Pilot lines and university fabs keep asking us for a machine that etches oxide and nitride on 150 mm wafers without someone standing over it. I want a single-wafer reactive ion etcher. The operator puts down a standard 25-slot cassette (SEMI E1, 4.76 mm pitch, 143 mm high), and the machine works through it and puts every wafer back in its slot. Aim for at least 300 nm/min, and 30 wafers an hour with a one-minute etch. Both electrodes have to hold any set temperature from 10 to 60 °C, within 2 °C. We'd build about 20 a year.

It goes into a 1250 mm gap in a row of cleanroom benches. Filter boxes hang 1850 mm over the floor, so nothing may go higher, even with the machine opened up. The cassette should stand 850 to 1100 mm off the floor. Keep it under 270 kg dry. Two people roll it in, and then it has to stand firm. The electrodes get wiped often, so one person must get at both without taking anything apart, with no more than 100 N of pull. RF must be off whenever anyone can reach it.

The customer has one 230 V, 16 A outlet, dry air at 5.9 bar, house vacuum, and a 100 mm exhaust duct. CHF3, SF6, helium and nitrogen come on 1/4 inch face-seal lines. The pump (KF40 line) and the chiller (2 l/min on 6 mm hose) stand elsewhere. We machine, weld and assemble ourselves. The usual suppliers do castings, forgings, mouldings, sheet work, extrusions, ceramics, glass, brazing, plating, printing and circuit boards.

**Design reasoning**

**What the numbers ask for**

Thirty wafers an hour is 120 s each. With 60 s of etching, 60 s remain for handling, pumping and venting. The other hard limits are 1250 mm of width, an 1850 mm ceiling and a KF40 pump line.

**Six millimetres of plasma**

A tall chamber at low pressure needs a far wider pump port than 40 mm. I choose a narrow gap instead: 6 mm between chuck and showerhead, run at about 1.6 to 3 Torr. A 1 kW, 13.56 MHz generator gives up to 5.7 W/cm² over the wafer (1000 W / 177 cm²), and I expect to use about 600 W. The RF goes to the chuck, so the gas and water lines of the upper electrode stay earthed.

A load lock would keep the chamber under vacuum, but it adds a second pumped room and a gate. Instead the chuck drops 35 mm out of the chamber and the wafer goes on in the open. The price is a pump-down for every wafer.

A 50 mm air cylinder lifts the chuck with about 1160 N (1963 mm² × 0.59 MPa), guided by two 16 mm shafts in ball bushes. The chuck stops against an alumina ring, which insulates it and sets the gap. Its O-ring is squeezed 23% (0.8 of 3.5 mm). Once pumping starts, the atmosphere adds some 2.8 kN over the 188.5 mm seal circle.

Gas enters through 593 outlets of 0.4 mm. A 0.4 mm hole through the 12 mm showerhead would be 30 diameters deep, so each is bored 1.5 mm from the back and only about the last millimetre is fine. Spent gas leaves through 60 holes of 3.3 mm round the upper electrode. Nitrogen bled into the foreline sets the pressure.

Water must cross the same plate as the gas. Seven 3 mm bores run between the gas holes, with 2.75 mm of metal beside them. This stack is brazed, so no seal parts water from vacuum.

**Opening it under the filters**

The reactor hangs in a hinged lid, so raising the lid bares both electrodes. Fully upright, its nose would stand at 680 + 352 + 890 = 1922 mm, which hits the filters. At 42° the highest point is the front of the cassette's cover, at 1697 mm (680 + 352 + 878 sin 42° + 104 cos 42°), and about 200 mm of height is left between the electrode centres.

The cassette stands up through the lid's right wing. Left open, that wing would let a hand in to the robot and the lowered chuck, so a stainless cover, welded to the hood, closes over the cassette. It needs no switch of its own: the operator raises the lid to change the cassette, and the switches of lid and latch then cut the RF, the robot's drives and the chuck's valves. The price is a halt at every change.

I estimate the lid at 47 kg with this cover, and its centre 308 mm ahead of the hinge: 142 N·m. A 350 N gas spring acting at 232 mm takes 81 N·m, which leaves about 68 N at the nose. If the spring fails, a prop drops into a notch.

The chuck pushes the lid up, so a latch is needed. Taken about the hinge it sees about 640 N (1160 × 245 / 445), ignoring the lid's weight. It is a 12 mm rod with flats that turns in a keyhole block.

**Three bays and a stand**

The cabinet is 1100 mm wide: a 532 mm middle with the chuck behind the electrics, and a 284 mm bay on each side. Cassette and robot take the right bay, the matching network the left. The generator is 450 × 222 mm in section. Flat, it is too wide for a bay; on edge, it is too tall for a 347 mm cabinet. It goes on the stand, which also brings the cassette to 968 mm. The gas box hangs behind, with its own duct into the exhaust.

On an uneven floor one castor may hang free, and the two on a diagonal then carry nearly everything: 135 kg each at 270 kg. The castors in the model are rated at 100 kg, so stronger ones must replace them. Screw feet then lift the wheels 6 mm clear.

**Getting a wafer out of a 4.76 mm pitch**

The wafer's centre must reach 406 mm from the robot's swing axis and draw back about 277 mm. A straight sliding arm would need that length behind the axis, where the side panel leaves 143 mm. Two 90 mm links fold up instead, and 2:1 belts keep the blade straight. The lift travels 152 mm; the slots need 114.

The blade is 1.8 mm thick, which leaves 1.1 mm above and below it between wafers ((4.76 − 0.675 − 1.8) / 2). A bonded plate stiffens it up to 10 mm short of the wafer's edge. The blade is 40 mm wide, so it passes between the chuck's three lift pins. The wafer's pocket on the chuck leaves only 0.2 mm all round, so the robot first lowers each wafer between four bevelled acetal blocks that centre it.

**Making twenty a year**

Twenty sets don't pay for moulds or press tools. The stand, cabinet frame and lid frame are sawn 304 tube, welded; that asks for plain lengths and mitres. Covers and chassis walls are laser cut and folded, in 304 or 5052, with open corners. Floor, lid plate and most of the robot and reactor are milled or turned from 6061.

Brazing softens and moves 6061, so the chuck is brazed as a blank, aged, finished and then hard anodised. The insulator and wafer ring are alumina, fired and ground. The chuck's three posts are machinable ceramic, because they need tapped ends. The covers over the robot's suction valve and swing motor are hollow, with bosses inside, so they are printed in PA12.

I buy motors, cylinders, bearings, ball screw, valves, flow controllers, gauges, screen, computer, matching network and generator.

**Order of assembly**

Weld the stand and fit its feet. Build chuck, lift, robot and stations on the bench, and set them on the floor plate with the partitions and frame. Screw the floor to the stand. Add electrics, rear wall, front and deck. Stack the reactor, leak test it and build it into the lid. Hang the gas box, then the lid, pin the gas spring and prop, and centre the chamber on the chuck. Join the lines, slide in the generator, teach the robot and test the interlocks.

**Check against the brief**

- Width 1250 mm: met, 1104 mm over the panel screws.
- Height 1850 mm when open: met, 1697 mm.
- Cassette at 850 to 1100 mm: met, 968 mm.
- Mass under 270 kg: met by estimate. I expect 216 to 241 kg dry. To be weighed.
- Rolls in, stands firm: rolling in missed, standing firm not shown yet. The castors fall short on an uneven floor (135 kg against 100 kg). The screw feet stand 690 mm apart across the machine; whether it can tip with the lid open must be worked out from its centre of mass.
- Standard cassette: the seat and lift suit all 25 slots. I estimate 0.5 mm of blade droop against 1.1 mm of room; to be tested.
- 300 nm/min and 30 wafers an hour: to be tested. One arm does all the handling in series. Its moves, the pump-down and the venting have yet to be added up against the 60 s left.
- Electrodes 10 to 60 °C, within 2 °C: missed by the sum, and still to be tested. One circuit cools chuck, body and upper electrode in turn, and 600 W warms 2 l/min by 4 to 5 °C along the way. The metal runs several degrees warmer still, so more flow alone won't do: each electrode needs a water circuit of its own, regulated by a sensor in the metal. Can the customer's chiller feed two?
- Both electrodes within reach: to be tested. Raising the lid bares both, but the chuck's centre lies 645 mm behind the front, past the screen. If its far edge can't be wiped from there, the screen must move.
- Pull under 100 N: to be tested. I estimate 68 N to start the lid up. Open, the spring's lever has grown to 349 mm, so starting it down takes some 50 N. If the lid comes out at 52 kg, starting it up takes about 85 N.
- RF off when within reach: met at the electrodes, open at the generator. Its N plug sits in the open stand and unscrews by hand without tripping a switch, so it needs a cover that only a tool removes. Switches on lid, latch and both side panels open the generator's loop, along with coolant flow and gas box suction. None of them proves that the chuck is up, so no hand may get in while they are closed. Without the cover over the cassette, only the computer would keep the RF off there, and the chuck from closing on the hand with 1160 N. The widest gap left beside the cover is 6 mm (√(3.5² + 4.5²)).
- One 230 V, 16 A outlet: met, 11 A (2500 W / 230 V).
- Service connections: met, with KF40, 1/4 inch face seal, 6 mm hose, a 100 mm collar, a quick-coupling plug for dry air and a 4 mm push-in for house vacuum. The nitrogen line has to branch to three inlets.

The latch needs a load test. Its rod sees about 60 MPa if the keeper bears at its near edge, and much more if it bears further along: some 340 MPa at the rod's tip, where 304 yields at about 205 MPa. So the keeper's bore must first be relieved behind that edge. Stop screws hold the robot's swing to 100°, which suits these stations and no others.

**Still to change**

The model below still has only one water circuit, 100 kg castors, no cover over the generator's plug and no relief in the keeper's bore. All four hold up its release, and the second circuit needs the customer's answer first.

design.py (build123d, millimetres) builds the pieces and their assembly, and ends with product, the parts list, where each made piece names the folder of its shop programs. Its other words: bodies: what moves as one, the first standing still; joins: how the copies of a body hold; joints: a tree, each at 0 in the pose drawn; stops: copies that meet at the end of a range; loops: pins that close a linkage; couples: gears, screws, belts and cables; springs: their two ends; order: each copy with the way it comes from, and how far; show: about six seconds of the product at work; along: threaded on before the wire is fixed; planet: wheels on a carrier; yearly: how many are made in a year; spec: the ratings, loads, sizes and flows of such a product; drives: what moves each axis; tools: tool points with their payload; unit: two parts of one bought reducer or screw; harnesses: wires and cables with their ends, holds and runs, cut to length. Part 1 of 10:

FILE: design.py
"""Single-wafer reactive ion etcher for 150 mm wafers, narrow-gap version, on its stand.

x runs from the machine's front to its rear, -y is its right side. 
Pieces of the stand, cabinet and (shut) lid are dimensioned from the cabinet's datum, the middle of its lower front edge;
pieces of the reactor, chuck, robot and stations from their module's axis."""
import math
from collections import namedtuple
from functools import cache

from build123d import *


# Stock
SKIN = 1.5  # stainless covers
WALL = 3  # aluminium chassis sheet
TUBE, TUBE_WALL, TUBE_CORNER = 25, 2, 3
FLAT_TUBE = 50
PRESS, DRILL_POINT = 0.02, 140
CLEARANCE = {3: 3.4, 4: 4.5, 5: 5.5, 6: 6.6, 8: 9, 10: 11}
FACE_SEAL, G_EIGHTH, N_THREAD, FEED_THREAD = 14.29, 9.73, 15.88, 29  # 9/16-18, G1/8, 5/8-24 and the M29 of a 7-16 jack
CLINCH_SIZES, CLINCH_SHANK_L = {3: (4.2, 6.3, 1.5), 4: (5.4, 7.9, 2), 5: (6.4, 8.7, 2)}, 0.9  # hole, body and height
RIVET_NUT_D, RIVET_NUT_HEAD, RIVET_NUT_THREAD = 6, 0.5, (-3.5, -8)
THREAD_PITCH = {3: 0.5, 4: 0.7, 5: 0.8, 6: 1, 8: 1.25, 10: 1.5, 12: 1.75, 16: 2, 20: 1, 22: 1, FACE_SEAL: 1.411, G_EIGHTH: 0.907, N_THREAD: 1.058, FEED_THREAD: 1.5}

# Stand
DATUM_Z = 680
STAND_FRONT, STAND_REAR, STAND_HALF, STAND_H = 5, 870, 540, 560
STAND_INNER = STAND_HALF - FLAT_TUBE
STAND_RAIL_Y = STAND_HALF - FLAT_TUBE / 2
STAND_MID = (STAND_FRONT + STAND_REAR) / 2
SHELF_Z = TUBE - STAND_H
RUNNER_YS = (245, 95, -50, -474)
STAND_POST_XS = (400, 805)
STAND_TAB_YS = (-66, -466)
FOOT_BAR_W, FOOT_BAR_L = 40, 195
FOOT_XS = (STAND_FRONT + FLAT_TUBE + FOOT_BAR_W / 2, STAND_REAR - FLAT_TUBE - FOOT_BAR_W / 2)
FOOT_Y, CASTOR_Y, FOOT_THREADS = 345, 472, (16, 12)
CASTOR_H, CASTOR_WHEEL, CASTOR_TRAIL = 114, 80, 28
GENERATOR_X, GENERATOR_Y = 20, (RUNNER_YS[2] + RUNNER_YS[3]) / 2
GENERATOR_W, GENERATOR_H, GENERATOR_FEET = 450, 222, 24
GENERATOR_L = 560

# Cabinet
HALF_W, BASE_H, DEPTH = 550, 347, 860
BAY_Y = 266  # where the side bays begin
SKIN_DEEP = 22
FLOOR_T, FINGER_XS, FINGER_DEEP = 12, (278, 330), 4
CABLE_WAY, PLUG, PLUG_CORNER, TAB_T, COLLAR_D = (790, 830, -105, -45), TUBE - 2 * TUBE_WALL, 2, 2, 135
GUARD, GUARD_CORNER, CORNER_BLOCK_T = 15, 2, 14
FRAME_HALF = 532
POST_Y = FRAME_HALF - TUBE / 2
POST_XS = (SKIN_DEEP + TUBE / 2, DEPTH - TUBE / 2)
RAIL_Z = BASE_H - TUBE / 2
PARTITION_Y = 260  # outer face
INNER_Y = PARTITION_Y - WALL
CHASSIS_TOP = BASE_H - 2
BAFFLE_X = 780
FRONT_PLATE_X = 12
MIDDLE_SKIN_YS = (-203, 251)
BUTTON_Y, BUTTON_TOP, BUTTON_PITCH = -233, 280, 50.5
DECK_L, DECK_HALF, DECK_TOP = 412, 262, 366
DECK_TAB_XS = (78, 340)
SIDE_PANEL_X, CATCH_PITCH = (SKIN_DEEP + DEPTH) / 2 + 1, 520
CATCH_XS = (SIDE_PANEL_X - CATCH_PITCH / 2, SIDE_PANEL_X + CATCH_PITCH / 2)
CLIP_LIP, CLIP_H, HOOK_PLAY = 10, 9, 0.5
HOOK_ZS, HOOK_L, HOOK_T = (15.5, 23, 45), 80, 1  # tip, web and top
RATING_PLATE, RATING_PLATE_AT = (125, 55, 1), (-19, 50)
BAFFLE_PLATE, BAFFLE_PLATE_AT, BAFFLE_PLATE_HOLES = (90, 58, SKIN), (-205, 314), ((-36, 19), (36, 19))
EXHAUST_Y, EXHAUST_Z, EXHAUST_D, GRILLE_SLOTS, GRILLE_SLOT_W, GRILLE_PITCH = 120, 170, 100, 13, 4, 7
COLLAR_L, RF_WAY, BREAKER_WAY, BREAKER_HATCH = 100, (505, 615, 90, 170), (64, 168, 45, 140), (56, 176, 29, 156)
GROMMET_Y, GROMMET_Z, GROMMET_HOLE = -488, 140, 28
COAX_WAY, COAX_WAY_D, SCREEN_WAY, SCREEN_WAY_R = (790, 292), 32, (80, 120, 60, 150), 10
CORD_WAY, CORD_D = (795, 172), 8.5  # the generator's mains cord
SWITCH_BODY, SWITCH_T, SWITCH_HOLES = (-49, -11, -7, 27), 16, ((-29, 0), (-29, 20))  # from the tip of the plunger, which is drawn pressed
LIMIT_BODY, LIMIT_HOLES = (-44, -9, -10, 10), ((-17, 0), (-37, 0))  # the same for the switches of lid and latch

# Screen
SCREEN_HALF = 172
SCREEN_FOOT, SCREEN_KNEE, SCREEN_BROW, SCREEN_BACK = (2, DECK_TOP), (2, 388), (113, 670), 140
SCREEN_W, SCREEN_H, SCREEN_UP = 310, 238, 31  # window, and its lower edge along the slope
SCREEN_GASKET_T = 1  # squeezed from 1.5
SCREEN_KNOBS = ((95, 420), (95, 400))
SCREEN_KEYS = ((90, 440), (103, 440))

# Lid, as shut
LID_OPEN = 42
HINGE_X, HINGE_Y, HINGE_Z, HINGE_PIN = 890, 235, 352, 12
HINGE_ARM_W, HINGE_FORK_W, HINGE_EAR_R, HINGE_BUSH_D, BUSH_FLANGE, FORK_DEEP = 26, 50, 14, 14, 1, 32
FORK_GAP = HINGE_ARM_W + 2 * BUSH_FLANGE + 0.3
HINGE_BLOCK, HINGE_BLOCK_ZS = (30, 45), (220, 316)
HINGE_BLOCK_X = DEPTH - HINGE_BLOCK[0] / 2
LID_Z, LID_L = BASE_H + 2, 865
LID_RAIL_TOP = LID_Z + TUBE
HOOD_FOOT, HOOD_BROW, HOOD_TOP = 310, 395, 571
HOOD_CHEEK_Y = 264
CASSETTE_COVER = (12, 360, -545, -269, 456)  # x, y and top, before the hood's slope cuts it off
PANEL_X = 415
LID_PLATE_T, BAY_WALL_T, STIFFENER_T, STIFFENER_XS = 12, 2, 6, (175, 490)
WING_CHEEK_L, WING_CHEEK_H, WING_CHEEK_T = 150, 28, 2
LID_PLATE_TOP = LID_Z + LID_PLATE_T
LUG, LUG_H = 30, 8
LUGS = ((492, 510), (780, 510), (540, -251), (740, -251), (825, -100), (825, 100), (430, 281))
TUNER_DISPLAY, PRESSURE_DISPLAY = (-3, 498, 126, 70), (-3, 388, 52, 22)  # y, z, width, height
HOUR_METERS = ((-196, 420, 52, 28), (-196, 385, 52, 28))
TOGGLES = ((-140, 478), (-181, 478), (-222, 478))
LAMPS = ((-140, 420), (-232, 420), (-140, 385))

# Lid supports and latch
PROP_Y, PROP_L, PROP_TOP = 290, 376, (462, 325)
PROP_D, PROP_END, PROP_SEAT, GRIP_D, GRIP_WALL, GRIP_SPAN = 20, 10, 8, 26, 2.9, (22, 170)
TRACK_Z, TRACK_START, TRACK_T, TRACK_RECESS = 280, 70, 16, 6.5
GAS_SPRING_Y, GAS_SPRING_TOP = 330, (540, 330)
GAS_SPRING_FOOT = (296, 85)
EYE_T, EYE_OFFSET, LUG_T, LUG_END, BRACKET_T, SHOULDER_THREAD = 9.5, 5, 12, 11, 6, 6
LATCH_Z, LATCH_D, LATCH_PLAY, LATCH_FLATS, LATCH_HEAD_D, COIN_SLOT, DOWEL_D = 334, 12, 0.1, 7, 18, 2.5, 3
KEEPER_X, KEEPER_L, KEEPER_UNDER = 445, 45, LATCH_Z - 16
KEEPER_SLOT, KEEPER_MOUTH = LATCH_FLATS + 1, 14
GUIDE_XS, GUIDE_SIDE, GUIDE_UNDER = (358, 432), BUTTON_Y + 16, LATCH_Z - 49
LID_SWITCH_X, LATCH_CAM_XS = PANEL_X + 6, (GUIDE_XS[0] - SWITCH_T + 1, GUIDE_XS[0] - 1)
LATCH_NECK = FRONT_PLATE_X - 0.5
LATCH_FACE, LATCH_FLATS_X, LATCH_TIP = LATCH_NECK - 5.5, KEEPER_X - 8, KEEPER_X + 35
LATCH_SOCKET = (7, 13)  # diameter and depth
LATCH_PIN_X, HEAD_PIN_X = GUIDE_XS[1] - 3.5, LATCH_NECK + 7

# Reactor: z from the lid's underside
REACTOR_X = 645
WAFER_D, WAFER_T, WAFER_FLAT = 150, 0.675, 57.5  # SEMI M1
WAFER_PLANE = 6
GAP = 6  # wafer plane to showerhead
MOUTH_R, CLAMP_BORE_R, FLANGE_R = 88, 105, 150
BODY_R, BORE_R, BODY_H = 130, 108, 71
INSULATOR_R, INSULATOR_DROP, BEAD_DROP = 120, 6, 8
SHOWER_R, PLENUM_R, GAS_HOLE_D, LINK_SLOT = 95, 72, 1.5, (2, 1)
SHOWER_TOP, WATER_PLATE_TOP, PLENUM_TOP = 24, 38, 60
ELECTRODE_TOP, COVER_TOP, DOME_TOP = 93, 118, 180
STACK_BOLT_R, FEED_Z, FEED_D, SPOT_FACE = 86, 82, 5, 1
INLET_PITCH, INLET_FIELD_R, INLET_D, INLET_LAND, INLET_BORE = 5, 68.1, 0.4, 1.2, 1.5  # 593 inlets
COOLANT_Z, COOLANT_D, COOLANT_BORES, COOLANT_PITCH = 31, 3, 7, 4 * INLET_PITCH
GALLERY_R, GALLERY_H, GALLERY_ARC, GALLERY_RUN_OUT, CLOSING_R, FILLER_CHAMFER = 90, 8, 96, 20, 93, 0.5
FEED_ANGLES, JACKET_ANGLES = (270, 90), (20, 200)  # water in and out
JACKET_Z, JACKET_H, JACKET_R, JACKET_SEAT_R, JACKET_CHANNEL = 62.5, 15, 142, 141.5, (4, 9)
ARC_R, PLENUM_FEED_D, BAFFLE_D, BAFFLE_CUP, BAFFLE_SEAT = 103, 6, 30, (18, 7), 1
DOME_BORE, DOME_WALL, COVER_T = 50, 8, 10
EXHAUST_HOLES, EXHAUST_HOLE_D = 60, 3.3
PORT_Z, PORT_FACE_R, GAUGE_ANGLE, VENT_ANGLE, WINDOW_ANGLE = 37, 163, 120, 60, 240
PORT_SOCKET, PORT_BORE, DOME_R, OUTLET_SOCKET = 8, 10, 40, 12
WINDOW_D, WINDOW_T, WINDOW_SEAT, WINDOW_THREAD, WINDOW_MOUTH, RETAINER_L, RETAINER_KEY = 16, 3, 18, 20, 7, 14, 10
LINE_Z, OUTLET_Y, PUMP_PORT_X = 146, 140, 255
CORD, GROOVE_W, GROOVE_DEEP = 3.5, 4.7, 2.7  # O-rings squeezed 23%
SMALL_CORD, SMALL_GROOVE_DEEP = 1.5, 1.15
DOVETAIL_W, DOVETAIL_ANGLE, DOVETAIL_ENTRY = 6.2, 60, 6.5
BODY_SEAL, PLENUM_SEAL, CHUCK_SEAL, CUP_SEAL = 224, 150, 185, 80  # bores
Flange = namedtuple("Flange", "outside recess tube bore ring elbow")
KF16, KF40 = Flange(30, 17.2, 20, 16, 18, 40), Flange(55, 41.2, 44.4, 40, 42, 65)  # ISO 2861
KF_WEB, KF_RECESS = 3.9, 2.5
OUTLET_STEPS = ((KF40.tube + 0.1, OUTLET_SOCKET), (KF40.bore, DOME_R))
FORELINE_D, FORELINE_WALL, WELD_FLANGE_L, FORELINE_STAND_X = 44.45, 1.6, 18, 150

# Chuck: z from the pedestal's top
CHUCK_STROKE, PIN_STROKE = 35, 10
CHUCK_Z = LID_Z + WAFER_PLANE - CHUCK_STROKE
PEDESTAL_R, RING_R, CHUCK_R, CASE_R, RING_SEAT = 73, 86, 101, 112, -10
CHUCK_FLANGE = -WAFER_PLANE - INSULATOR_DROP
CHUCK_UNDER, BACKING_UNDER, SPACER_UNDER, CUP_UNDER = -30, -40, -90, -63
PIN_D, PIN_L, PIN_R, PIN_HOLE_D = 3, 54, 32, 4.2  # the pins pass the chuck without touching it
BYPASS_D, BYPASS_R, BYPASS_W, BYPASS_ANGLES = 3, 28, 5, (30, 150, 270)  # the pin cup is pumped and vented through these
MESH_SIDE, MESH_GAP = 4, 3  # the grounding mesh is squeezed 25% when the chuck is shut
CASE_TOP = -WAFER_PLANE - BEAD_DROP - MESH_GAP
PIN_FOOT_D, SPIDER_T, CUP_FLANGE_T = 2, 4, 10
SPIDER_UNDER = -1 - PIN_L
CHANNEL_R, CHANNEL_W, CHANNEL_DEEP, CHANNEL_ENDS = 66, 10, 12, (45, 75)
BELLOWS_BORE, BELLOWS_D, BELLOWS_L, BELLOWS_LEAF, BELLOWS_FOLDS = 9, 20, 27, 0.08, 24
STEM_FOOT = CUP_UNDER - BELLOWS_L
CUP_FLANGE_R, CUP_FLOOR, CUP_NECK_BORE, STEM_COLLAR, STEM_THREAD, STEM_STUD, LINK_D, LINK_STUD = 56, -57, 7.5, 3, 5, 12, 16, 9.4
STEM_UNDER = STEM_FOOT - STEM_COLLAR
WELD_RELIEF_D, WELD_RELIEF_ZS = BELLOWS_D - 2, (STEM_FOOT - 1.5, STEM_FOOT - 0.5)
CASE_FLOOR, CASE_FLOOR_T = -160, 10
CASE_UNDER = CASE_FLOOR - CASE_FLOOR_T
CASE_BORE_R, SPACER_D, PILLAR_R, PILLAR_FLATS, PILLAR_STUD, COUPLING_FLATS = 107, 22, 88, 13, 12, 14
RF_ANGLE, STRAP_RS, STRAP_W, STRAP_T, JACK_POST = 115, (65, 75, 86), 16, 1, 18
JACK_SIDE, JACK_T, JACK_PITCH, JACK_L, JACK_NECK, JACK_SLEEVE = 32, 3, 24.7, 21, 8, 20  # 7-16, IEC 61169-4
AIR_GLAND_R, AIR_GLAND_ANGLES, GLAND_THREAD, GLAND_PITCH = 85, (152, 137, 230), 12, 1.5  # two hoses and the switches' leads
GUIDE_SPAN, GUIDE_D, GUIDE_L, BALL_BUSH_D = 80, 16, 110, 28
AirCylinder = namedtuple("AirCylinder", "bore stroke side length pitch thread rod proud rod_thread port port_in")
CHUCK_CYLINDER = AirCylinder(50, 50, 65.5, 95, 46.5, 8, 16, 8, 10, G_EIGHTH, 8.2)  # ISO 21287
PIN_CYLINDER = AirCylinder(16, 10, 29, 45, 18, 4, 8, 4.5, 4, 5, 7)
PISTON_Z, REED_L, REED_H, REED_SCREW_X = 20, 20, 4.4, -7  # the magnet's middle with the rod in, and the switches that feel it
T_SLOT = ((6.2, 3.4), (5, REED_H))  # widths and heights
BRIDGE_Z, BRIDGE_T = FLOOR_T + CHUCK_CYLINDER.length, 12

# Robot: x and y from the swing axis, z as in the cabinet
ROBOT_X, ROBOT_Y = 642, -405
ROBOT_BASE, ROBOT_DECK = (-99, 146, -119, 110), 80
FRONT_TOWER, FRONT_TOWER_TOP = 52, 168
REAR_TOWER, REAR_TOWER_TOP, TOWER_WALL, TOWER_BOSS_H, SKIRT_Z = (80, 146, -121.5, -5), 187, 2.5, 12, 14
TURRET_Z, TURRET_TOP, COLUMN_R = 104, 147, 3
COLUMN_HALF, COLUMN_YS, COLUMN_Z, COLUMN_SEAM, COLUMN_TOP = 27, (-94, -48), 120, 422, 537
COLUMN_ROOM = (-COLUMN_HALF + SKIN, 21, -88.5, -52.5)
LIFT_X, LIFT_Y = -7, -70.5  # ball screw's axis
LIFT_LEAD, LIFT_THREAD, LIFT_JOURNAL, LIFT_TIP = 2, (170, 410), 20, 32  # the last two from the thread's upper end
BEARING_BLOCK_ZS, BEARING_LIP_X, BEARING_PLATE, BEARING_PLATE_T, BEARING_NIP = (400, 432), -17, (18, 30), 2, 0.1
LIFT_RAIL = (172, 397)
LIFT_MOTOR_Z = 468
SWING_RANGE, LIFT_RANGE, REACH_RANGE = (-92, 8), (-2, 150), (-8, 108)
CARRIAGE_Z = 199
SHOULDER_OUT, DRUM_R, DRUM_Z, SHOULDER_Z = 40, 40, 180, 219
LINK, ARM_POSE = 90, -40  # the upper arm's angle from square to the line of reach
ARM_Z, FOREARM_Z, FOREARM_TOP, BLADE_Z = 223, 247, 265, 270
BLADE_L, BLADE_W, BLADE_T = 205, 40, 1.8  # wrist to the wafer's centre
ARM_PITCH, ARM_TEETH, DRIVER_SLOT = 2, (48, 24), 1
IDLER_AT, ECCENTRIC_THROW, ECCENTRIC_JOURNAL, ECCENTRIC_COLLAR, IDLER_SEAT = (LINK / 2, 6), 2, (6, 6), 3, 4  # sets a belt of 256 by 1.1 each way
SWING_PITCH, SWING_TEETH, SWING_BELT_Z = 3, (90, 18), 33
SWING_MOTOR_AT, SWING_MOTOR_SEAT = (113, -65, 56), 4
ROBOT_WALL, ROBOT_ROOF, ROBOT_POCKET_R = 6, ROBOT_DECK - 8, 8.5
SWING_BORE, SWING_BEARING_D, SWING_BEARING_W, SWING_BOSS_D, SWING_WAY_D = 35, 95, 15, 112, 72
SWING_BOSS_Z, SWING_WHEEL_ZS = SWING_MOTOR_AT[2] - SWING_MOTOR_SEAT, (SWING_BELT_Z - 1, SWING_BELT_Z + 10)
CABLE_BORE, TURNTABLE_D, PILOT_D, PILOT_H = 16, 100, 22, 3
SWING_HOME, SWING_FLAG_R, SWING_FLAG_D = 112.5, 26, 5
SWING_DOG_ANGLE, SWING_DOG_R, SWING_STOP_R, SWING_STOP_D = 334, 37, 40, 7  # a pin in the wheel meets two screw heads
REACH_DOG_ANGLE, REACH_DOG_R, REACH_DOG_L, REACH_SLOT_W = 280, 23, 6, 4  # a pin in the pulley meets the ends of a slot
HATCH_XS, HATCH_ZS, HATCH_T = (-52, 74), (17, 43), 2
BALL_BORE, BALL_RACE, BALL_D, BALL_W, BALL_SHOULDER = 6, 8.5, 13, 5, 10.5  # ball bearing 686
HUB_D, HUB_BOLT_R, POST_HEAD_D, ELBOW_SPACER_BORE, SHOULDER_FLANGE_D, SHOULDER_BORE, LIFT_NUT_D = 26, 9.5, 8, 6.1, 54, 16.5, 14
SPINDLE_D, THIN_RACE, THIN_D, THIN_W, SHOULDER_BEARING_ZS = 12, 15, 18, 4, (218, 230.5)  # ball bearings 6701
SPINDLE_FOOT, SPINDLE_FLANGE_Z, SPINDLE_NOSE_D, SPINDLE_RELIEF_D, SPINDLE_PITCH, SPINDLE_NUT_H = 213.5, 235, 13.6, 8.5, 0.5, 4
WRIST_FOOT_D = 5
UPPER_ARM_RS, FOREARM_RS, BLADE_CLAMP_T, BLADE_CLAMP_L = (30, 19), (19, 22), 2.5, 120
DRUM_FLOOR, ELBOW_HUB_BORE, WRIST_HEAD_TOP, WRIST_NOZZLE_D, WRIST_WAY_D, WRIST_GLAND_D = 186, 9, 266, 3, 2, 4.7
ARM_PLATE_TOP, ARM_ROOF, ARM_TOP, FOREARM_FLOOR = 227, 238, 245, 253
ARM_TEETH_ZS, FOREARM_TEETH_ZS = (227.5, 234.5), (256, 263)
ELBOW_BEARINGS_Z, WRIST_BEARINGS_Z, ELBOW_POST_FOOT, WRIST_CAP_Z = 235.5, 254.5, 218, 268
SUCTION_D, SUCTION_Z, SUCTION_PAD_D, STRIP_W, STRIP_T = 2.5, 250, 24, 8, 0.5
ELBOW_SEAL_ZS, FINE_CORD, FINE_GROOVE_W, FINE_GROOVE_DEEP = (247.3, 252.7), 1, 1.3, 0.85  # O-rings squeezed 15%
BLADE_SEAL, BLADE_GROOVE_DEEP, ELBOW_RELIEF_D, ELBOW_RELIEF_W = 8, 0.75, 9, 3
CARRIAGE_T, NECK_T, NECK_XS, NECK_END = 8, 24, (-19, 8), -37
NOTCH_X, LEAD_WAY, ROBOT_NOTCH_TOP = 8.5, (13, COLUMN_YS[1], 514.5), 30
SENSOR_L, SENSOR_W, SENSOR_T, SENSOR_HOLES = 28, 10, 6, (12, 22)
SENSOR_LENS_X, SIGHT_HOLE = 5, 6
INSERT_D, INSERT_L = 5, 8
SUCTION_VALVE, SUCTION_WAY, SUCTION_WAY_D, VACUUM_INLET = (-96.5, -66, -110, -86), (-78, -98), 18, (-485, 26)

# Stations
CASSETTE_REACH, CASSETTE_Z = 406, 288
CASSETTE_H, SLOTS, SLOT_PITCH, FIRST_SLOT, SLOT_W = 143, 25, 4.76, 14.53, 1.8  # SEMI E1
PLATFORM_Z, PLATFORM_T = 268, 8
CASSETTE_POST, CASSETTE_POST_AT, CASSETTE_FOOT_T = (50, 40, 2), (-45, -30), 8
ALIGNER_REACH, ALIGNER_Z, ALIGNER_ANGLE, ALIGNER_POST_D = 208, 284, 52, 12
BOARD_SHELF_Z = 160
ALIGNER_POSTS = ((-20, 92), (-20, -92), (20, 70), (20, -70))

# Gas fittings: 1/4 face seal, lengths from the bead
GAS_BORE, GAS_TUBE, GAS_TUBE_WALL, GAS_BEND, GAS_STRAIGHT = 4.6, 6.35, 0.9, 14, 13
BEAD_R, GASKET_T, MALE_THREAD, MALE_L, FEMALE_DEEP, GAS_NUT = 3.925, 0.7, (4.8, 15.7), 21.7, 12.7, 19.05
GLAND_L, NIPPLE_L, NIPPLE_NECK, WELD_SOCKET, BULKHEAD_OUT, BULKHEAD_IN, BULKHEAD_HOLE = 28, 33, 9.53, 4, 22, 34.6, 15
MFC_L, MFC_AXIS, UNION_L, GAS_VALVE_L, GAS_VALVE_H, FILTER_L, HOSE_END_L, HOSE_ELBOW_L = 124, 12.7, 33, 70.6, 61, 70, 40, 30

# Gas box
GAS_BOX_XS, GAS_BOX_ZS = (935, 1108), (15, 418)
GAS_BOX_YS = (-520, -49)
GAS_PANEL_T, GAS_PANEL_DEEP, PALLET_T = 2, 40, 6
GAS_BRACKET_ZS, GAS_BRACKET_YS, GAS_BRACKET_H = (104, 238), (-472, -100), 30
GASES = ("vent", "N2", "CHF3", "SF6", "He", "ballast")
STICK_PITCH = 48
STICK_YS = [-484 + STICK_PITCH * k for k in range(len(GASES))]
MANIFOLD_H, MANIFOLD_DEEP, MANIFOLD_END, GALLERY_D, NIPPLE_SOCKET, TUBE_SOCKET = 19, 22, 14, 5, 9.6, 6.4
RESTRICTOR_D, RESTRICTOR_HALF, ORIFICE_D, ORIFICE_SPAN = 16, MFC_L / 2 - NIPPLE_L + WELD_SOCKET, 1.4, (-24, -21)
GAS_OUTLET_ZS = (150, 100)  # process gas and ballast
DUCT_X, DUCT_YS, DUCT_D, DUCT_WALL = 899, (-125, EXHAUST_Y - 40), 50.8, 1.6  # from the gas box into the side of the exhaust collar
ENTRY_Y, ENTRY_Z, GAS_CABLE_D = -195, 186, 8.1  # where cable and air enter
MFC_FOOT, MFC_FOOT_HOLES, PALLET_Z = (102, 44), ((-44.5, 16.5), (44.5, -16.5)), 262
PILOT_AT, PILOT_PITCH, PILOT_DEEP, PILOT_AIR_Z = (-380, 382), 16, 40, 75
VALVE_LIFTS = {"main": 14, "gauge": 6, **dict.fromkeys(GASES, 1)}
MAIN_VALVE, GAUGE_VALVE = (KF40, 64, 211), (KF16, 33, 139)  # flange, body and height

# Water and air: push-in fittings by their hose
PushIn = namedtuple("PushIn", "d bore port stud flats body axis reach bulkhead")
HOSE_6, HOSE_4 = PushIn(6, 4, G_EIGHTH, 6, 13, 12, 14, 21, 14), PushIn(4, 2.5, 5, 4, 10, 9.5, 12, 18.5, 12)
HOSE_3 = PushIn(3, 1.2, 3, 3, 5.5, 6, 9, 12, None)
PUSH_OUT, PUSH_IN = 13, 22  # a bulkhead's mouths from its seat
AIR_X, AIR_Y, AIR_ZS, AIR_OUT_Z, AIR_BALL = 912, -495, (55, 115), 68, 14
LID_WATER, LID_AIR = ((110, 410), (70, 440)), ((140, 440), (140, 410))  # y and z: in and out; main and gauge valve
WALL_WATER, WALL_AIR, CHILLER_WATER = ((110, 300),), ((140, 270), (140, 300)), ((45, 60),)
FLOW_SWITCH_AT, EXHAUST_SWITCH_AT, EXHAUST_TAP_Y = (70, 266), (-35, 296), -115  # on the rear wall's outside
MONITOR, MONITOR_PITCH, MONITOR_BOSS = (64, 30, 20), 52, (24, 5)  # their body, screws and terminal boss
DRIP_TRAY, DRIP_TRAY_H, DRIP_TRAY_FLOOR, DRIP_TRAY_LEDGE, DRAIN_AT, DRAIN_WAY_D = (656, 856, 35, 128), 16, 6, 12, (825, 95), 20
SERVICE_YS, SERVICE_TOP = (-34, 172), 528
PARTITION_GROMMET_X, STATION_PITCH, TIE_MOUNT_H = 825, 20, 4.5

# Electrics under the deck
DIN_X, DIN_L = 110, 450
RailUnit = namedtuple("RailUnit", "width length height ys")
BREAKER, CONTACTOR, SUPPLY = RailUnit(35.6, 85, 68, [160]), RailUnit(45, 85, 97, [115]), RailUnit(63, 125, 114, [55])
FUSE_BLOCK, DRIVER = RailUnit(54, 85, 70, [-15]), RailUnit(22.5, 100, 110, (-70, -100, -130))  # swing, lift and reach
TERMINAL, END_STOP = RailUnit(6.1, 48, 40, (193.4, 187.2, 181, -45.2)), RailUnit(8, 44, 28, (200.6, -145.4))
COMPUTER_AT, MANIFOLD_AT, MATCH_AT = (290, INNER_Y, 150), (470, 110), (700, 400)
BOARD_T, BOARD_CORNER, BOARD_HOLE, STANDOFF, GAS_STANDOFF = 1.6, 3, 3.2, 10, 40
INLET_AT, INLET_BODY, ISOLATOR_AT, ISOLATOR_DEEP, BUTTON_HOLE = (218, 75), (32, 24, 48), (218, 165), 53, 22.3
WALL_STUDS, LID_STUD, STUD_THREAD, STUD_COLLAR = ((186, 62), (190, 30), (35, 305)), (35, 404), 4, 4  # inlet, rail and lid's strap
WALL_GLAND, LID_GLAND, CABLE_GLAND_THREAD, LID_CABLE_D = (35, 240), (35, 465), 16, 7.4
TRUNKING_XS, TRUNKING_Y, TRUNKING_W, TRUNKING_H, TRUNKING_T = (275, 660), 211, 40, 25, 1.5
LACING_BAR_D, LACING_BARS = 8, {"front": (95, 165), "middle": (184, 112), "rear": (415, 138)}  # x and z
RIBBON_W, RIBBON_T, RIBBON_OFF, RIBBON_X, RIBBON_Z = 51, 1, 4.5, 455, 90
LEAD_BOSS, MOTOR_GROMMET, MATCH_GROMMET, BUNDLE_Y = (5, 16, 10), (180, 50), (425, 70), -275
Motor = namedtuple("Motor", "side length pitch shaft")
SWING_SIZE, LIFT_SIZE, REACH_SIZE = Motor(42.3, 48, 31, 5), Motor(35, 56, 26, 5), Motor(42, 59, 31, 8)
N_JACK_L, N_PLUG_L, N_ELBOW_AXIS, N_ELBOW_L = 18, 27, 12, 26
FEED_PLUG_AXIS, FEED_PLUG_L, FEED_PLUG_ANGLE = 19, 38, 110


# ---------------------------------------------------------------- places

def lid_point(x, z):
    """Where a point of the shut lid lies when it is open."""
    v = Vector(x - HINGE_X, 0, z - HINGE_Z).rotate(Axis.Y, LID_OPEN)
    return HINGE_X + v.X, HINGE_Z + v.Z


def strut_place(start, end, y):
    """x from one pin to the other, z along the pins."""
    return Location(Plane((start[0], y, start[1]), x_dir=(end[0] - start[0], 0, end[1] - start[1]), z_dir=(0, 1, 0)))


def slope_place(low, high):
    """z up a sloping front, x into it."""
    run, rise = high[0] - low[0], high[1] - low[1]
    return Location(Plane((low[0], 0, low[1]), x_dir=(rise, 0, -run), z_dir=(run, 0, rise)))


def facing(way, points):
    return [Location(Plane(p, z_dir=way)) for p in points]


def grid(xs, ys, zs):
    return [(x, y, z) for x in xs for y in ys for z in zs]


def circle(r, count, z, start=0):
    return [tuple(Vector(r, 0, z).rotate(Axis.Z, start + 360 * k / count)) for k in range(count)]


def radial(r, z, angles):
    """Places on a cylinder, with z outward and x up."""
    return [Rot(0, 0, a) * Location(Plane((r, 0, z), x_dir=UP, z_dir=REAR)) for a in angles]


def polar(r, z, angles):
    return [circle(r, 1, z, a)[0] for a in angles]


def aimed(point, way, aim):
    """z along way, x along aim."""
    return Location(Plane(point, x_dir=aim, z_dir=way))


def ends(length):
    """Both ends of a unit that lies along x, with z outward."""
    return facing(FRONT, [(-length / 2, 0, 0)]) + facing(REAR, [(length / 2, 0, 0)])


def shifted(places, z):
    return [place * Pos(0, 0, z) for place in places]


def behind(places, wall):
    """The same places on a wall's other face."""
    return [place * Pos(0, 0, -wall) * FLIP for place in places]


def cylinder_ports(size):
    return [aimed((0, size.side / 2, z), LEFT, UP) for z in (size.port_in, size.length - size.port_in)]


def reed_places(size, stroke):
    """A switch in each of a cylinder's two slots, at the ends of the stroke that is used."""
    return [aimed((x, REED_H - size.side / 2, PISTON_Z + z), RIGHT, UP) for x, z in zip(both(size.side / 8), (0, stroke))]


def swivelled(places, angles):
    return [place * Rot(0, 0, a) for place, a in zip(places, angles)]


def both(size, middle=0):
    return middle - size, middle + size


def both_sides(xs, y, zs):
    """Places that face outward on the right and on the left."""
    return facing(RIGHT, grid(xs, [-y], zs)) + facing(LEFT, grid(xs, [y], zs))


UP, DOWN, FRONT, REAR, RIGHT, LEFT = (0, 0, 1), (0, 0, -1), (-1, 0, 0), (1, 0, 0), (0, -1, 0), (0, 1, 0)
FLIP, UPRIGHT, ACROSS = Rot(180, 0, 0), Rot(0, 90, 0), Rot(0, 0, 90)
WORLD = Pos(0, 0, 0)
TO_FRONT = Location(Plane((0, 0, 0), x_dir=RIGHT, z_dir=FRONT))
CABINET = Pos(0, 0, DATUM_Z)
LID = CABINET * Pos(HINGE_X, 0, HINGE_Z) * Rot(0, LID_OPEN, 0) * Pos(-HINGE_X, 0, -HINGE_Z)
REACTOR = LID * Pos(REACTOR_X, 0, LID_Z)
CHUCK_LIFT = CABINET * Pos(REACTOR_X, 0, 0)
CHUCK = CHUCK_LIFT * Pos(0, 0, CHUCK_Z)
PIN_LIFT = Location(CHUCK)
GENERATOR = CABINET * Pos(GENERATOR_X, GENERATOR_Y, SHELF_Z + GENERATOR_FEET)
SCREEN_SLOPE = slope_place(SCREEN_KNEE, SCREEN_BROW)
HOOD_SLOPE = slope_place((HOOD_FOOT, LID_RAIL_TOP), (HOOD_BROW, HOOD_TOP))
BUTTONS = [Pos(FRONT_PLATE_X, BUTTON_Y, BUTTON_TOP - k * BUTTON_PITCH) * TO_FRONT for k in range(5)]
LATCH = CABINET * Location(Plane((0, BUTTON_Y, LATCH_Z), x_dir=DOWN, z_dir=REAR))

GAUGE_PORT, VENT_PORT = radial(PORT_FACE_R, PORT_Z, (GAUGE_ANGLE, VENT_ANGLE))
WINDOW = radial(BODY_R, PORT_Z - 1, [WINDOW_ANGLE])[0] * Rot(0, 30, 0)  # looks down into the gap
OUTLET = Location(Plane((0, OUTLET_Y, LINE_Z), x_dir=REAR, z_dir=LEFT))
ACROSS_RING, MID_RING = Pos(0, 0, KF_WEB), Pos(0, 0, KF_WEB / 2)
MAIN_VALVE_SIDE = OUTLET * ACROSS_RING * Pos(KF40.elbow, 0, KF40.elbow) * Rot(0, 90, 0)
GAUGE_VALVE_SIDE = GAUGE_PORT * ACROSS_RING * Pos(KF16.elbow, 0, KF16.elbow) * Rot(0, 90, 0)
FORELINE_Y = OUTLET_Y + KF_WEB + KF40.elbow
FORELINE_L = PUMP_PORT_X - KF40.elbow - KF_WEB
FORELINE = MAIN_VALVE_SIDE * ACROSS_RING
FORELINE_ENDS = [FORELINE * FLIP, FORELINE * Pos(0, 0, FORELINE_L)]
VALVE_SEATS = [port * ACROSS_RING for port in (OUTLET, GAUGE_PORT)]
INLET_ROWS = [INLET_PITCH * k for k in range(-13, 14)]
INLETS = [(x, y) for y in INLET_ROWS for x in INLET_ROWS if math.hypot(x, y) < INLET_FIELD_R]
COOLANT_XS = [COOLANT_PITCH * (k - (COOLANT_BORES - 1) / 2) for k in range(COOLANT_BORES)]
GAS_HOLES, LINKED_INLETS = [p for p in INLETS if p[0] not in COOLANT_XS], [p for p in INLETS if p[0] in COOLANT_XS]
STACK_DOWELS = circle(STACK_BOLT_R, 2, SHOWER_TOP)
GAS_PORT, *WATER_PORTS = radial(BODY_R - SPOT_FACE, FEED_Z, (0, *FEED_ANGLES))
JACKET_PORTS = radial(JACKET_SEAT_R, JACKET_Z, JACKET_ANGLES)
GAS_UNION_X = BODY_R - SPOT_FACE + MALE_L + GASKET_T + UNION_L / 2
SERVICE_X = REACTOR_X + GAS_UNION_X + UNION_L / 2 + GASKET_T + BULKHEAD_IN
LID_GAS = facing(REAR, grid([SERVICE_X], [0], (LID_Z + FEED_Z, LID_Z + LINE_Z)))
BLEED_START = SERVICE_X - REACTOR_X - BULKHEAD_IN - GASKET_T - GLAND_L
BLEED_X, BLEED_Y = BLEED_START - GAS_STRAIGHT - GAS_BEND, FORELINE_Y - FORELINE_D / 2 + 2 - NIPPLE_L
BLEED_PATH = ((BLEED_START, 0, LINE_Z), (BLEED_X, 0, LINE_Z), (BLEED_X, BLEED_Y - GASKET_T - GLAND_L, LINE_Z))
BLEED_NIPPLE = facing(RIGHT, [(BLEED_X, BLEED_Y, LINE_Z)])

RF_FEED = Rot(0, 0, RF_ANGLE)
RF_JACK = RF_FEED * Pos(STRAP_RS[2], 0, CASE_UNDER) * FLIP
PILLARS = circle(PILLAR_R, 3, CASE_FLOOR, 90)
BYPASSES, BYPASS_L = radial(RING_R, RING_SEAT, BYPASS_ANGLES), RING_R - BYPASS_R + BYPASS_D
CHUCK_GLANDS = facing(UP, polar(CHANNEL_R, CASE_FLOOR, CHANNEL_ENDS) + polar(AIR_GLAND_R, CASE_FLOOR, AIR_GLAND_ANGLES))
CHUCK_REEDS = [Pos(0, 0, FLOOR_T) * place for place in reed_places(CHUCK_CYLINDER, CHUCK_STROKE)]
PIN_REEDS = [Pos(0, 0, CASE_FLOOR) * place for place in reed_places(PIN_CYLINDER, PIN_STROKE)]

PROP_HEAD = lid_point(*PROP_TOP)
PROP_FOOT = (PROP_HEAD[0] - math.sqrt(PROP_L ** 2 - (PROP_HEAD[1] - TRACK_Z) ** 2), TRACK_Z)
GAS_SPRING_HEAD = lid_point(*GAS_SPRING_TOP)
PROP = CABINET * strut_place(PROP_HEAD, PROP_FOOT, PROP_Y)
PROP_PIN = Pos(PROP_L, 0, -PROP_SEAT) * FLIP

ROBOT = CABINET * Pos(ROBOT_X, ROBOT_Y, 0)
LIFT_AXIS = ROBOT * Pos(LIFT_X, LIFT_Y, 0)
SWING_MOTOR = ROBOT * Pos(SWING_MOTOR_AT)
SWING_PINION = ROBOT * Pos(*SWING_MOTOR_AT[:2], SWING_BELT_Z)
LIFT_BEARING_TOP = LIFT_THREAD[1] + 2 * BALL_W
LIFT_COUPLING = LIFT_AXIS * Pos(0, 0, LIFT_THREAD[1] + LIFT_JOURNAL + 3)
SHOULDER = ROBOT * Pos(-SHOULDER_OUT, 0, 0)
UPPER_ARM = SHOULDER * Rot(0, 0, 90 + ARM_POSE)
ELBOW = UPPER_ARM * Pos(LINK, 0, 0)
FOREARM = ELBOW * Rot(0, 0, 180 - 2 * ARM_POSE)
WRIST = FOREARM * Pos(LINK, 0, 0) * Rot(0, 0, ARM_POSE - 90)
# Each arm belt runs from its large pulley along x; its eccentric stands on the arm's inner face, with z toward the belt.
ARM_BELTS = [UPPER_ARM * Pos(0, 0, ARM_TEETH_ZS[0] + 0.5), FOREARM * Pos(LINK, 0, FOREARM_TEETH_ZS[0] + 0.5) * Rot(0, 0, 180)]
ARM_ECCENTRIC = aimed((IDLER_AT[0] - ECCENTRIC_THROW, IDLER_AT[1], ARM_ROOF), DOWN, REAR)
FOREARM_ECCENTRIC = aimed((LINK - IDLER_AT[0] + ECCENTRIC_THROW, -IDLER_AT[1], FOREARM_FLOOR), UP, FRONT)
ECCENTRICS, ON_JOURNAL = [UPPER_ARM * ARM_ECCENTRIC, FOREARM * FOREARM_ECCENTRIC], facing(LEFT, [(0, ECCENTRIC_JOURNAL[0] / 2 + 8, -ECCENTRIC_JOURNAL[1] / 2)])[0]
# A sensor looks along its -x, and lies on its z = 0.
SWING_SENSOR = Rot(0, 0, SWING_HOME) * aimed((SWING_FLAG_R + SWING_FLAG_D / 2 + 1, 0, SWING_BOSS_Z), DOWN, REAR)
LIFT_SENSORS = [aimed((-16.5, COLUMN_YS[1], z), LEFT, way) for z, way in ((SHOULDER_Z - NECK_T + LIFT_RANGE[0] - 0.2, DOWN), (SHOULDER_Z + LIFT_RANGE[1] + 0.2, UP))]
REACH_SENSOR = Pos(-SHOULDER_OUT, 0, ARM_Z) * Rot(0, 0, 7 + ARM_POSE + REACH_RANGE[0]) * Pos(30.6, 15, 0)  # square to the upper arm's flank when that is drawn back
SWING_FLAG = Rot(0, 0, SWING_HOME) * Pos(SWING_FLAG_R, 0, SWING_WHEEL_ZS[1])
SWING_DOG = Rot(0, 0, SWING_DOG_ANGLE) * Pos(SWING_DOG_R, 0, SWING_WHEEL_ZS[1])
SWING_STOP_GAP = math.degrees(math.acos((SWING_DOG_R ** 2 + SWING_STOP_R ** 2 - (SWING_FLAG_D + SWING_STOP_D) ** 2 / 4) / (2 * SWING_DOG_R * SWING_STOP_R)))
SWING_STOPS = polar(SWING_STOP_R, SWING_BOSS_Z, [SWING_DOG_ANGLE + end + gap for end, gap in zip(SWING_RANGE, both(SWING_STOP_GAP))])
REACH_DOG = Rot(0, 0, REACH_DOG_ANGLE) * Pos(REACH_DOG_R, 0, SHOULDER_Z + PILOT_H)
CARRIAGE_PORTS = aimed((-18, DRUM_R, SHOULDER_Z - CARRIAGE_T / 2), LEFT, FRONT), Pos(-18, -30, SHOULDER_Z)
CARRIAGE_WAY_L = DRUM_R - CARRIAGE_PORTS[1].position.Y + 2
FOREARM_WAY, FOREARM_WAY_L = aimed((LINK + FOREARM_RS[1], 0, SUCTION_Z), REAR, UP), LINK + FOREARM_RS[1] - 2
ELBOW_WAY, ELBOW_WAY_L = aimed((0, 0, ELBOW_POST_FOOT), DOWN, LEFT), SUCTION_Z + 2 - ELBOW_POST_FOOT
ELBOW_GROOVES = [both(FINE_GROOVE_W / 2, z) for z in ELBOW_SEAL_ZS] + [both(1, SUCTION_Z)]
SUCTION_PORTS = facing(DOWN, grid(both(4, SUCTION_WAY[0]), SUCTION_WAY[1:], [ROBOT_DECK]))

# Each station lies on the line of reach, with its +x toward the robot.
CHUCK_REACH = math.hypot(REACTOR_X - ROBOT_X, ROBOT_Y)
CHUCK_SWING = math.degrees(math.atan2(-ROBOT_Y, REACTOR_X - ROBOT_X)) - 180
CASSETTE = ROBOT * Pos(-CASSETTE_REACH, 0, 0)
ALIGNER = ROBOT * Rot(0, 0, CHUCK_SWING) * Pos(-ALIGNER_REACH, 0, 0)
ALIGNER_BLOCKS = [Rot(0, 0, a) * Pos(0, 0, ALIGNER_Z) for a in (*both(ALIGNER_ANGLE), *both(ALIGNER_ANGLE, 180))]
SLOT_ZS = [FIRST_SLOT + k * SLOT_PITCH for k in range(SLOTS)]
# These two look up through a hole, at the cassette's H-bar and at a wafer on the aligner
CASSETTE_SENSOR, ALIGNER_SENSOR = aimed((SENSOR_LENS_X, 20, PLATFORM_Z), DOWN, FRONT), aimed((-50, -SENSOR_LENS_X, ALIGNER_Z - 4), DOWN, LEFT)
DIN = CABINET * Pos(DIN_X, 0, FLOOR_T)
COMPUTER = CABINET * aimed(COMPUTER_AT, RIGHT, REAR)
INLET, ISOLATOR = (aimed((DEPTH + WALL, y, z), REAR, UP) for y, z in (INLET_AT, ISOLATOR_AT))
LID_SWITCH, LATCH_SWITCH = aimed((LID_SWITCH_X, GUIDE_SIDE, LID_Z), LEFT, UP), aimed((GUIDE_XS[0], BUTTON_Y, LATCH_Z - LATCH_D / 2), FRONT, UP)
FLOW_SWITCH, EXHAUST_SWITCH = (aimed((DEPTH + WALL, y, z), REAR, UP) for y, z in (FLOW_SWITCH_AT, EXHAUST_SWITCH_AT))
FLOW_PORTS, SENSING_PORT = facing(UP, grid((15, -15), [0], MONITOR[2:])), facing(LEFT, [(0, MONITOR[1] / 2, MONITOR[2] / 2)])[0]
COLLAR = Pos(DEPTH + WALL, EXHAUST_Y, EXHAUST_Z) * UPRIGHT
DUCT_CORNER = DUCT_X, DUCT_YS[0], EXHAUST_Z
PANEL_SWITCHES = [aimed((SKIN_DEEP + TUBE, SKIN - HALF_W, 110), REAR, RIGHT), aimed((DEPTH - TUBE, HALF_W - SKIN, 82), FRONT, LEFT)]
LEFT_GROMMET = facing(LEFT, [(MATCH_GROMMET[0], PARTITION_Y, MATCH_GROMMET[1])])[0]
GENERATOR_OUTPUT = facing(REAR, [(GENERATOR_L, 150, 150)])[0]
MANOMETER, ATMOSPHERE_SWITCH = (REACTOR * port * ACROSS_RING for port in (GAUGE_VALVE_SIDE, VENT_PORT))
TUNER, VOLTMETER, *COUNTERS = (LID * Pos(PANEL_X, y, z) * TO_FRONT for y, z, *_ in (TUNER_DISPLAY, PRESSURE_DISPLAY, *HOUR_METERS))
TOGGLE_PLACES, LAMP_PLACES = ([LID * Pos(PANEL_X, y, z) * TO_FRONT for y, z in points] for points in (TOGGLES, LAMPS))

# Each gas rises from its inlet through filter, flow controller and valve into the manifold. A stick's x is the flow.
PALLET_X = GAS_BOX_XS[0] + GAS_PANEL_T + PALLET_T
GAS_X, GAS_LEFT, GAS_FLOOR = PALLET_X + MFC_AXIS, GAS_BOX_YS[1] - SKIN, GAS_BOX_ZS[0] + SKIN
STICK_Z = GAS_FLOOR + BULKHEAD_IN + 2 * GASKET_T + FILTER_L + MFC_L / 2
STICKS = [aimed((GAS_X, y, STICK_Z), REAR, UP) for y in STICK_YS]
FILTERS = [stick * Pos(-(MFC_L + FILTER_L) / 2 - GASKET_T, 0, 0) for stick in STICKS]
GAS_VALVES = [stick * Pos((MFC_L + GAS_VALVE_L) / 2 + GASKET_T, 0, 0) for stick in STICKS]
MFC_FEET = facing(DOWN, ((-34.5, -9, -MFC_AXIS), (34.5, 9, -MFC_AXIS)))
NIPPLE_Z = STICK_Z + MFC_L / 2 + GAS_VALVE_L + 2 * GASKET_T
MANIFOLD_Z = NIPPLE_Z + NIPPLE_L - WELD_SOCKET + MANIFOLD_H / 2
MANIFOLD_YS = (STICK_YS[0] - MANIFOLD_END, STICK_YS[-1] + MANIFOLD_END)
GAS_GALLERIES = ((facing(RIGHT, [(GAS_X, MANIFOLD_YS[0], MANIFOLD_Z)])[0], STICK_YS[-2] - MANIFOLD_YS[0] + 6),
                 (facing(LEFT, [(GAS_X, MANIFOLD_YS[1], MANIFOLD_Z)])[0], MANIFOLD_END + 6))

GAS_INLETS = facing(DOWN, grid([GAS_X], STICK_YS, [GAS_FLOOR]))
BOX_ENTRY = facing(FRONT, [(GAS_BOX_XS[0], ENTRY_Y, ENTRY_Z)])
GAS_OUTLETS = [aimed((GAS_X, GAS_LEFT, z), LEFT, REAR) for z in GAS_OUTLET_ZS]
TUBE_END_Y = GAS_LEFT - BULKHEAD_IN - GASKET_T - GLAND_L
PROCESS_Y, PROCESS_Z = TUBE_END_Y - GAS_STRAIGHT - GAS_BEND, MANIFOLD_Z + MANIFOLD_H / 2 - WELD_SOCKET
PROCESS_TOP, BALLAST_Y = PROCESS_Z + GAS_STRAIGHT + GAS_BEND, PROCESS_Y - 15
PROCESS_PATH = [(GAS_X, y, z) for y, z in ((STICK_YS[-2], PROCESS_Z), (STICK_YS[-2], PROCESS_TOP), (PROCESS_Y, PROCESS_TOP),
                                           (PROCESS_Y, GAS_OUTLET_ZS[0]), (TUBE_END_Y, GAS_OUTLET_ZS[0]))]
BALLAST_PATH = [(GAS_X, y, z) for y, z in ((MANIFOLD_YS[1] - WELD_SOCKET, MANIFOLD_Z), (BALLAST_Y, MANIFOLD_Z), (BALLAST_Y, GAS_OUTLET_ZS[1]), (TUBE_END_Y, GAS_OUTLET_ZS[1]))]
PILOT_MANIFOLD = CABINET * aimed((PALLET_X, *PILOT_AT), REAR, LEFT)
PILOT_PORTS = facing(UP, [(PILOT_PITCH * (k - 2.5), 0, PILOT_DEEP) for k in range(len(GASES))])
PILOT_SUPPLY = facing(REAR, [(3 * PILOT_PITCH + 2, 0, PILOT_DEEP - 10)])[0]

# The stations of the cabinet's manifold work the pins, the chuck, the main valve and the gauge valve.
AIR_MANIFOLD = CABINET * Pos(*MANIFOLD_AT, FLOOR_T)
STATIONS = [facing(REAR, grid([25], [STATION_PITCH * (k - 1.5)], (7.5, 19.5))) for k in range(4)]
STATION_SUPPLY = facing(RIGHT, [(-12, -55, 12)])[0]
PARTITION_GROMMETS = facing(RIGHT, [(x, -PARTITION_Y, z) for x, z in ((PARTITION_GROMMET_X, AIR_OUT_Z), MOTOR_GROMMET)])
MATCH = CABINET * Pos(*MATCH_AT, FLOOR_T)
MATCH_OUTPUT, MATCH_INPUT = facing(FRONT, [(-120, 60, 115)]) + facing(UP, [(90, 0, 140)])
AIR_COCK, AIR_GAUGE = aimed((AIR_X, AIR_Y, AIR_ZS[0]), DOWN, RIGHT), aimed((AIR_X, AIR_Y, AIR_ZS[1]), UP, RIGHT)

ON_FRONT, ON_BAFFLE = Pos(0, *RATING_PLATE_AT) * TO_FRONT, Pos(BAFFLE_X, *BAFFLE_PLATE_AT) * TO_FRONT
HINGE_BLOCKS = [Pos(HINGE_BLOCK_X, 0, 0) * Rot(0, 0, turn) for turn in (0, 180)]
POSTS = [Pos(x, y, 0) * Rot(0, 0, turn) for x, turn in zip(POST_XS, (0, 180)) for y in both(POST_Y)]
DECK_TABS = [Pos(x, side * INNER_Y, 0) * Rot(0, 0, 90 + 90 * side) for side in (-1, 1) for x in DECK_TAB_XS]
PANEL_CLIPS = [Pos(SIDE_PANEL_X, side * FRAME_HALF, FLOOR_T) * Rot(0, 0, 90 + 90 * side) for side in (-1, 1)]
SIDE_PANELS = [WORLD, Pos(2 * SIDE_PANEL_X, 0, 0) * Rot(0, 0, 180)]  # left and right
STUD_ZS = (60, 290)
SIDE_STUDS = grid([SKIN], (-POST_Y, -276, 276, POST_Y), STUD_ZS)
MIDDLE_STUDS = grid([SKIN], (-170, 218), STUD_ZS)

# ---------------------------------------------------------------- boards and their sockets
# A socket lists its nets from pin 1 on, and lies at x, y from the board's middle, its row turned from x by so many degrees.
Board = namedtuple("Board", "frame place length width holes sockets grounded", defaults=[("SCREEN",)])
Socket = namedtuple("Socket", "ref kind x y turn nets")
MICRO_FIT, XH, D_SUB, IDC, PLUGGABLE = "Micro-Fit", "JST XH", "D-sub", "IDC", "pluggable 5.08"
D_SUB_SPANS = {9: 25, 15: 33.3, 25: 47.1}  # between its lugs, IEC 60807-3
AXES = ("SWING", "LIFT", "REACH")
METERED = [gas.upper() for gas in GASES[1:]]
GAS_PILOTS = [f"{gas.upper()}_VALVE" for gas in GASES]
AIR_PILOTS = ["PINS_UP", "CHUCK_UP", "CHUCK_DOWN", "MAIN_VALVE", "GAUGE_VALVE"]
AXIS_SIGNALS = ["SWING_HOME", "LIFT_LOW", "LIFT_HIGH", "REACH_HOME"]
BAY_SIGNALS = [*AXIS_SIGNALS, "WAFER_HELD", "CASSETTE", "PINS_LOW", "PINS_HIGH", "CHUCK_LOW", "CHUCK_HIGH", "ALIGNER"]
KEY_LAMPS, PANEL_LAMPS, HOURS = ["ALARM_LAMP", "ON_LAMP", "OFF_LAMP", "START_LAMP"], ["RF_LAMP", "TUNED_LAMP", "VACUUM_LAMP"], ["RF_HOURS", "RUN_HOURS"]
TUNER_KEYS, TUNER_LINK = ["AUTO", "PRESET", "TUNE_UP", "TUNE_DOWN", "LOAD_UP", "LOAD_DOWN"], ["LINK_A", "LINK_B"]
PORT_OUTPUTS = [f"{axis}_{line}" for axis in AXES for line in ("STEP", "DIR")] + ["CLOCK", "DATA"]

PARALLEL_PORT = ["PC_A0", *[f"PC_{net}" for net in PORT_OUTPUTS], "PC_INPUTS", "PC_ADC", "PC_SAFE", "PC_AWAKE", "PC_A1", None, "PC_A2", "PC_PULSE", *["GND"] * 8]  # IEEE 1284-A
BAY_BUS = ["+24V_BAY"] * 4 + ["GND"] * 4 + [net for signal in (*BAY_SIGNALS, "SUCTION", "CHAIN_2", "CHAIN_3") for net in (signal, "GND")] + ["GND"] * 4
GAS_BUS = ["+24V_GAS", "+24V_GAS", "+24V_VALVES", *GAS_PILOTS, "GND", "GND", "SCREEN", "COMMON", *[f"{gas}_{line}" for gas in METERED for line in ("SET", "FLOW")], "COMMON"]
LID_BUS = ["+24V_LID", *TUNER_KEYS, *TUNER_LINK, "SCREEN", "GND", *PANEL_LAMPS, *HOURS, "ATMOSPHERE", "PRESSURE", "COMMON", None]


def three_wire(signal, supply="+24V_BAY"):
    return [supply, "GND", signal]


def two_wire(supply, *signals):
    return [net for signal in signals for net in (supply, signal)]
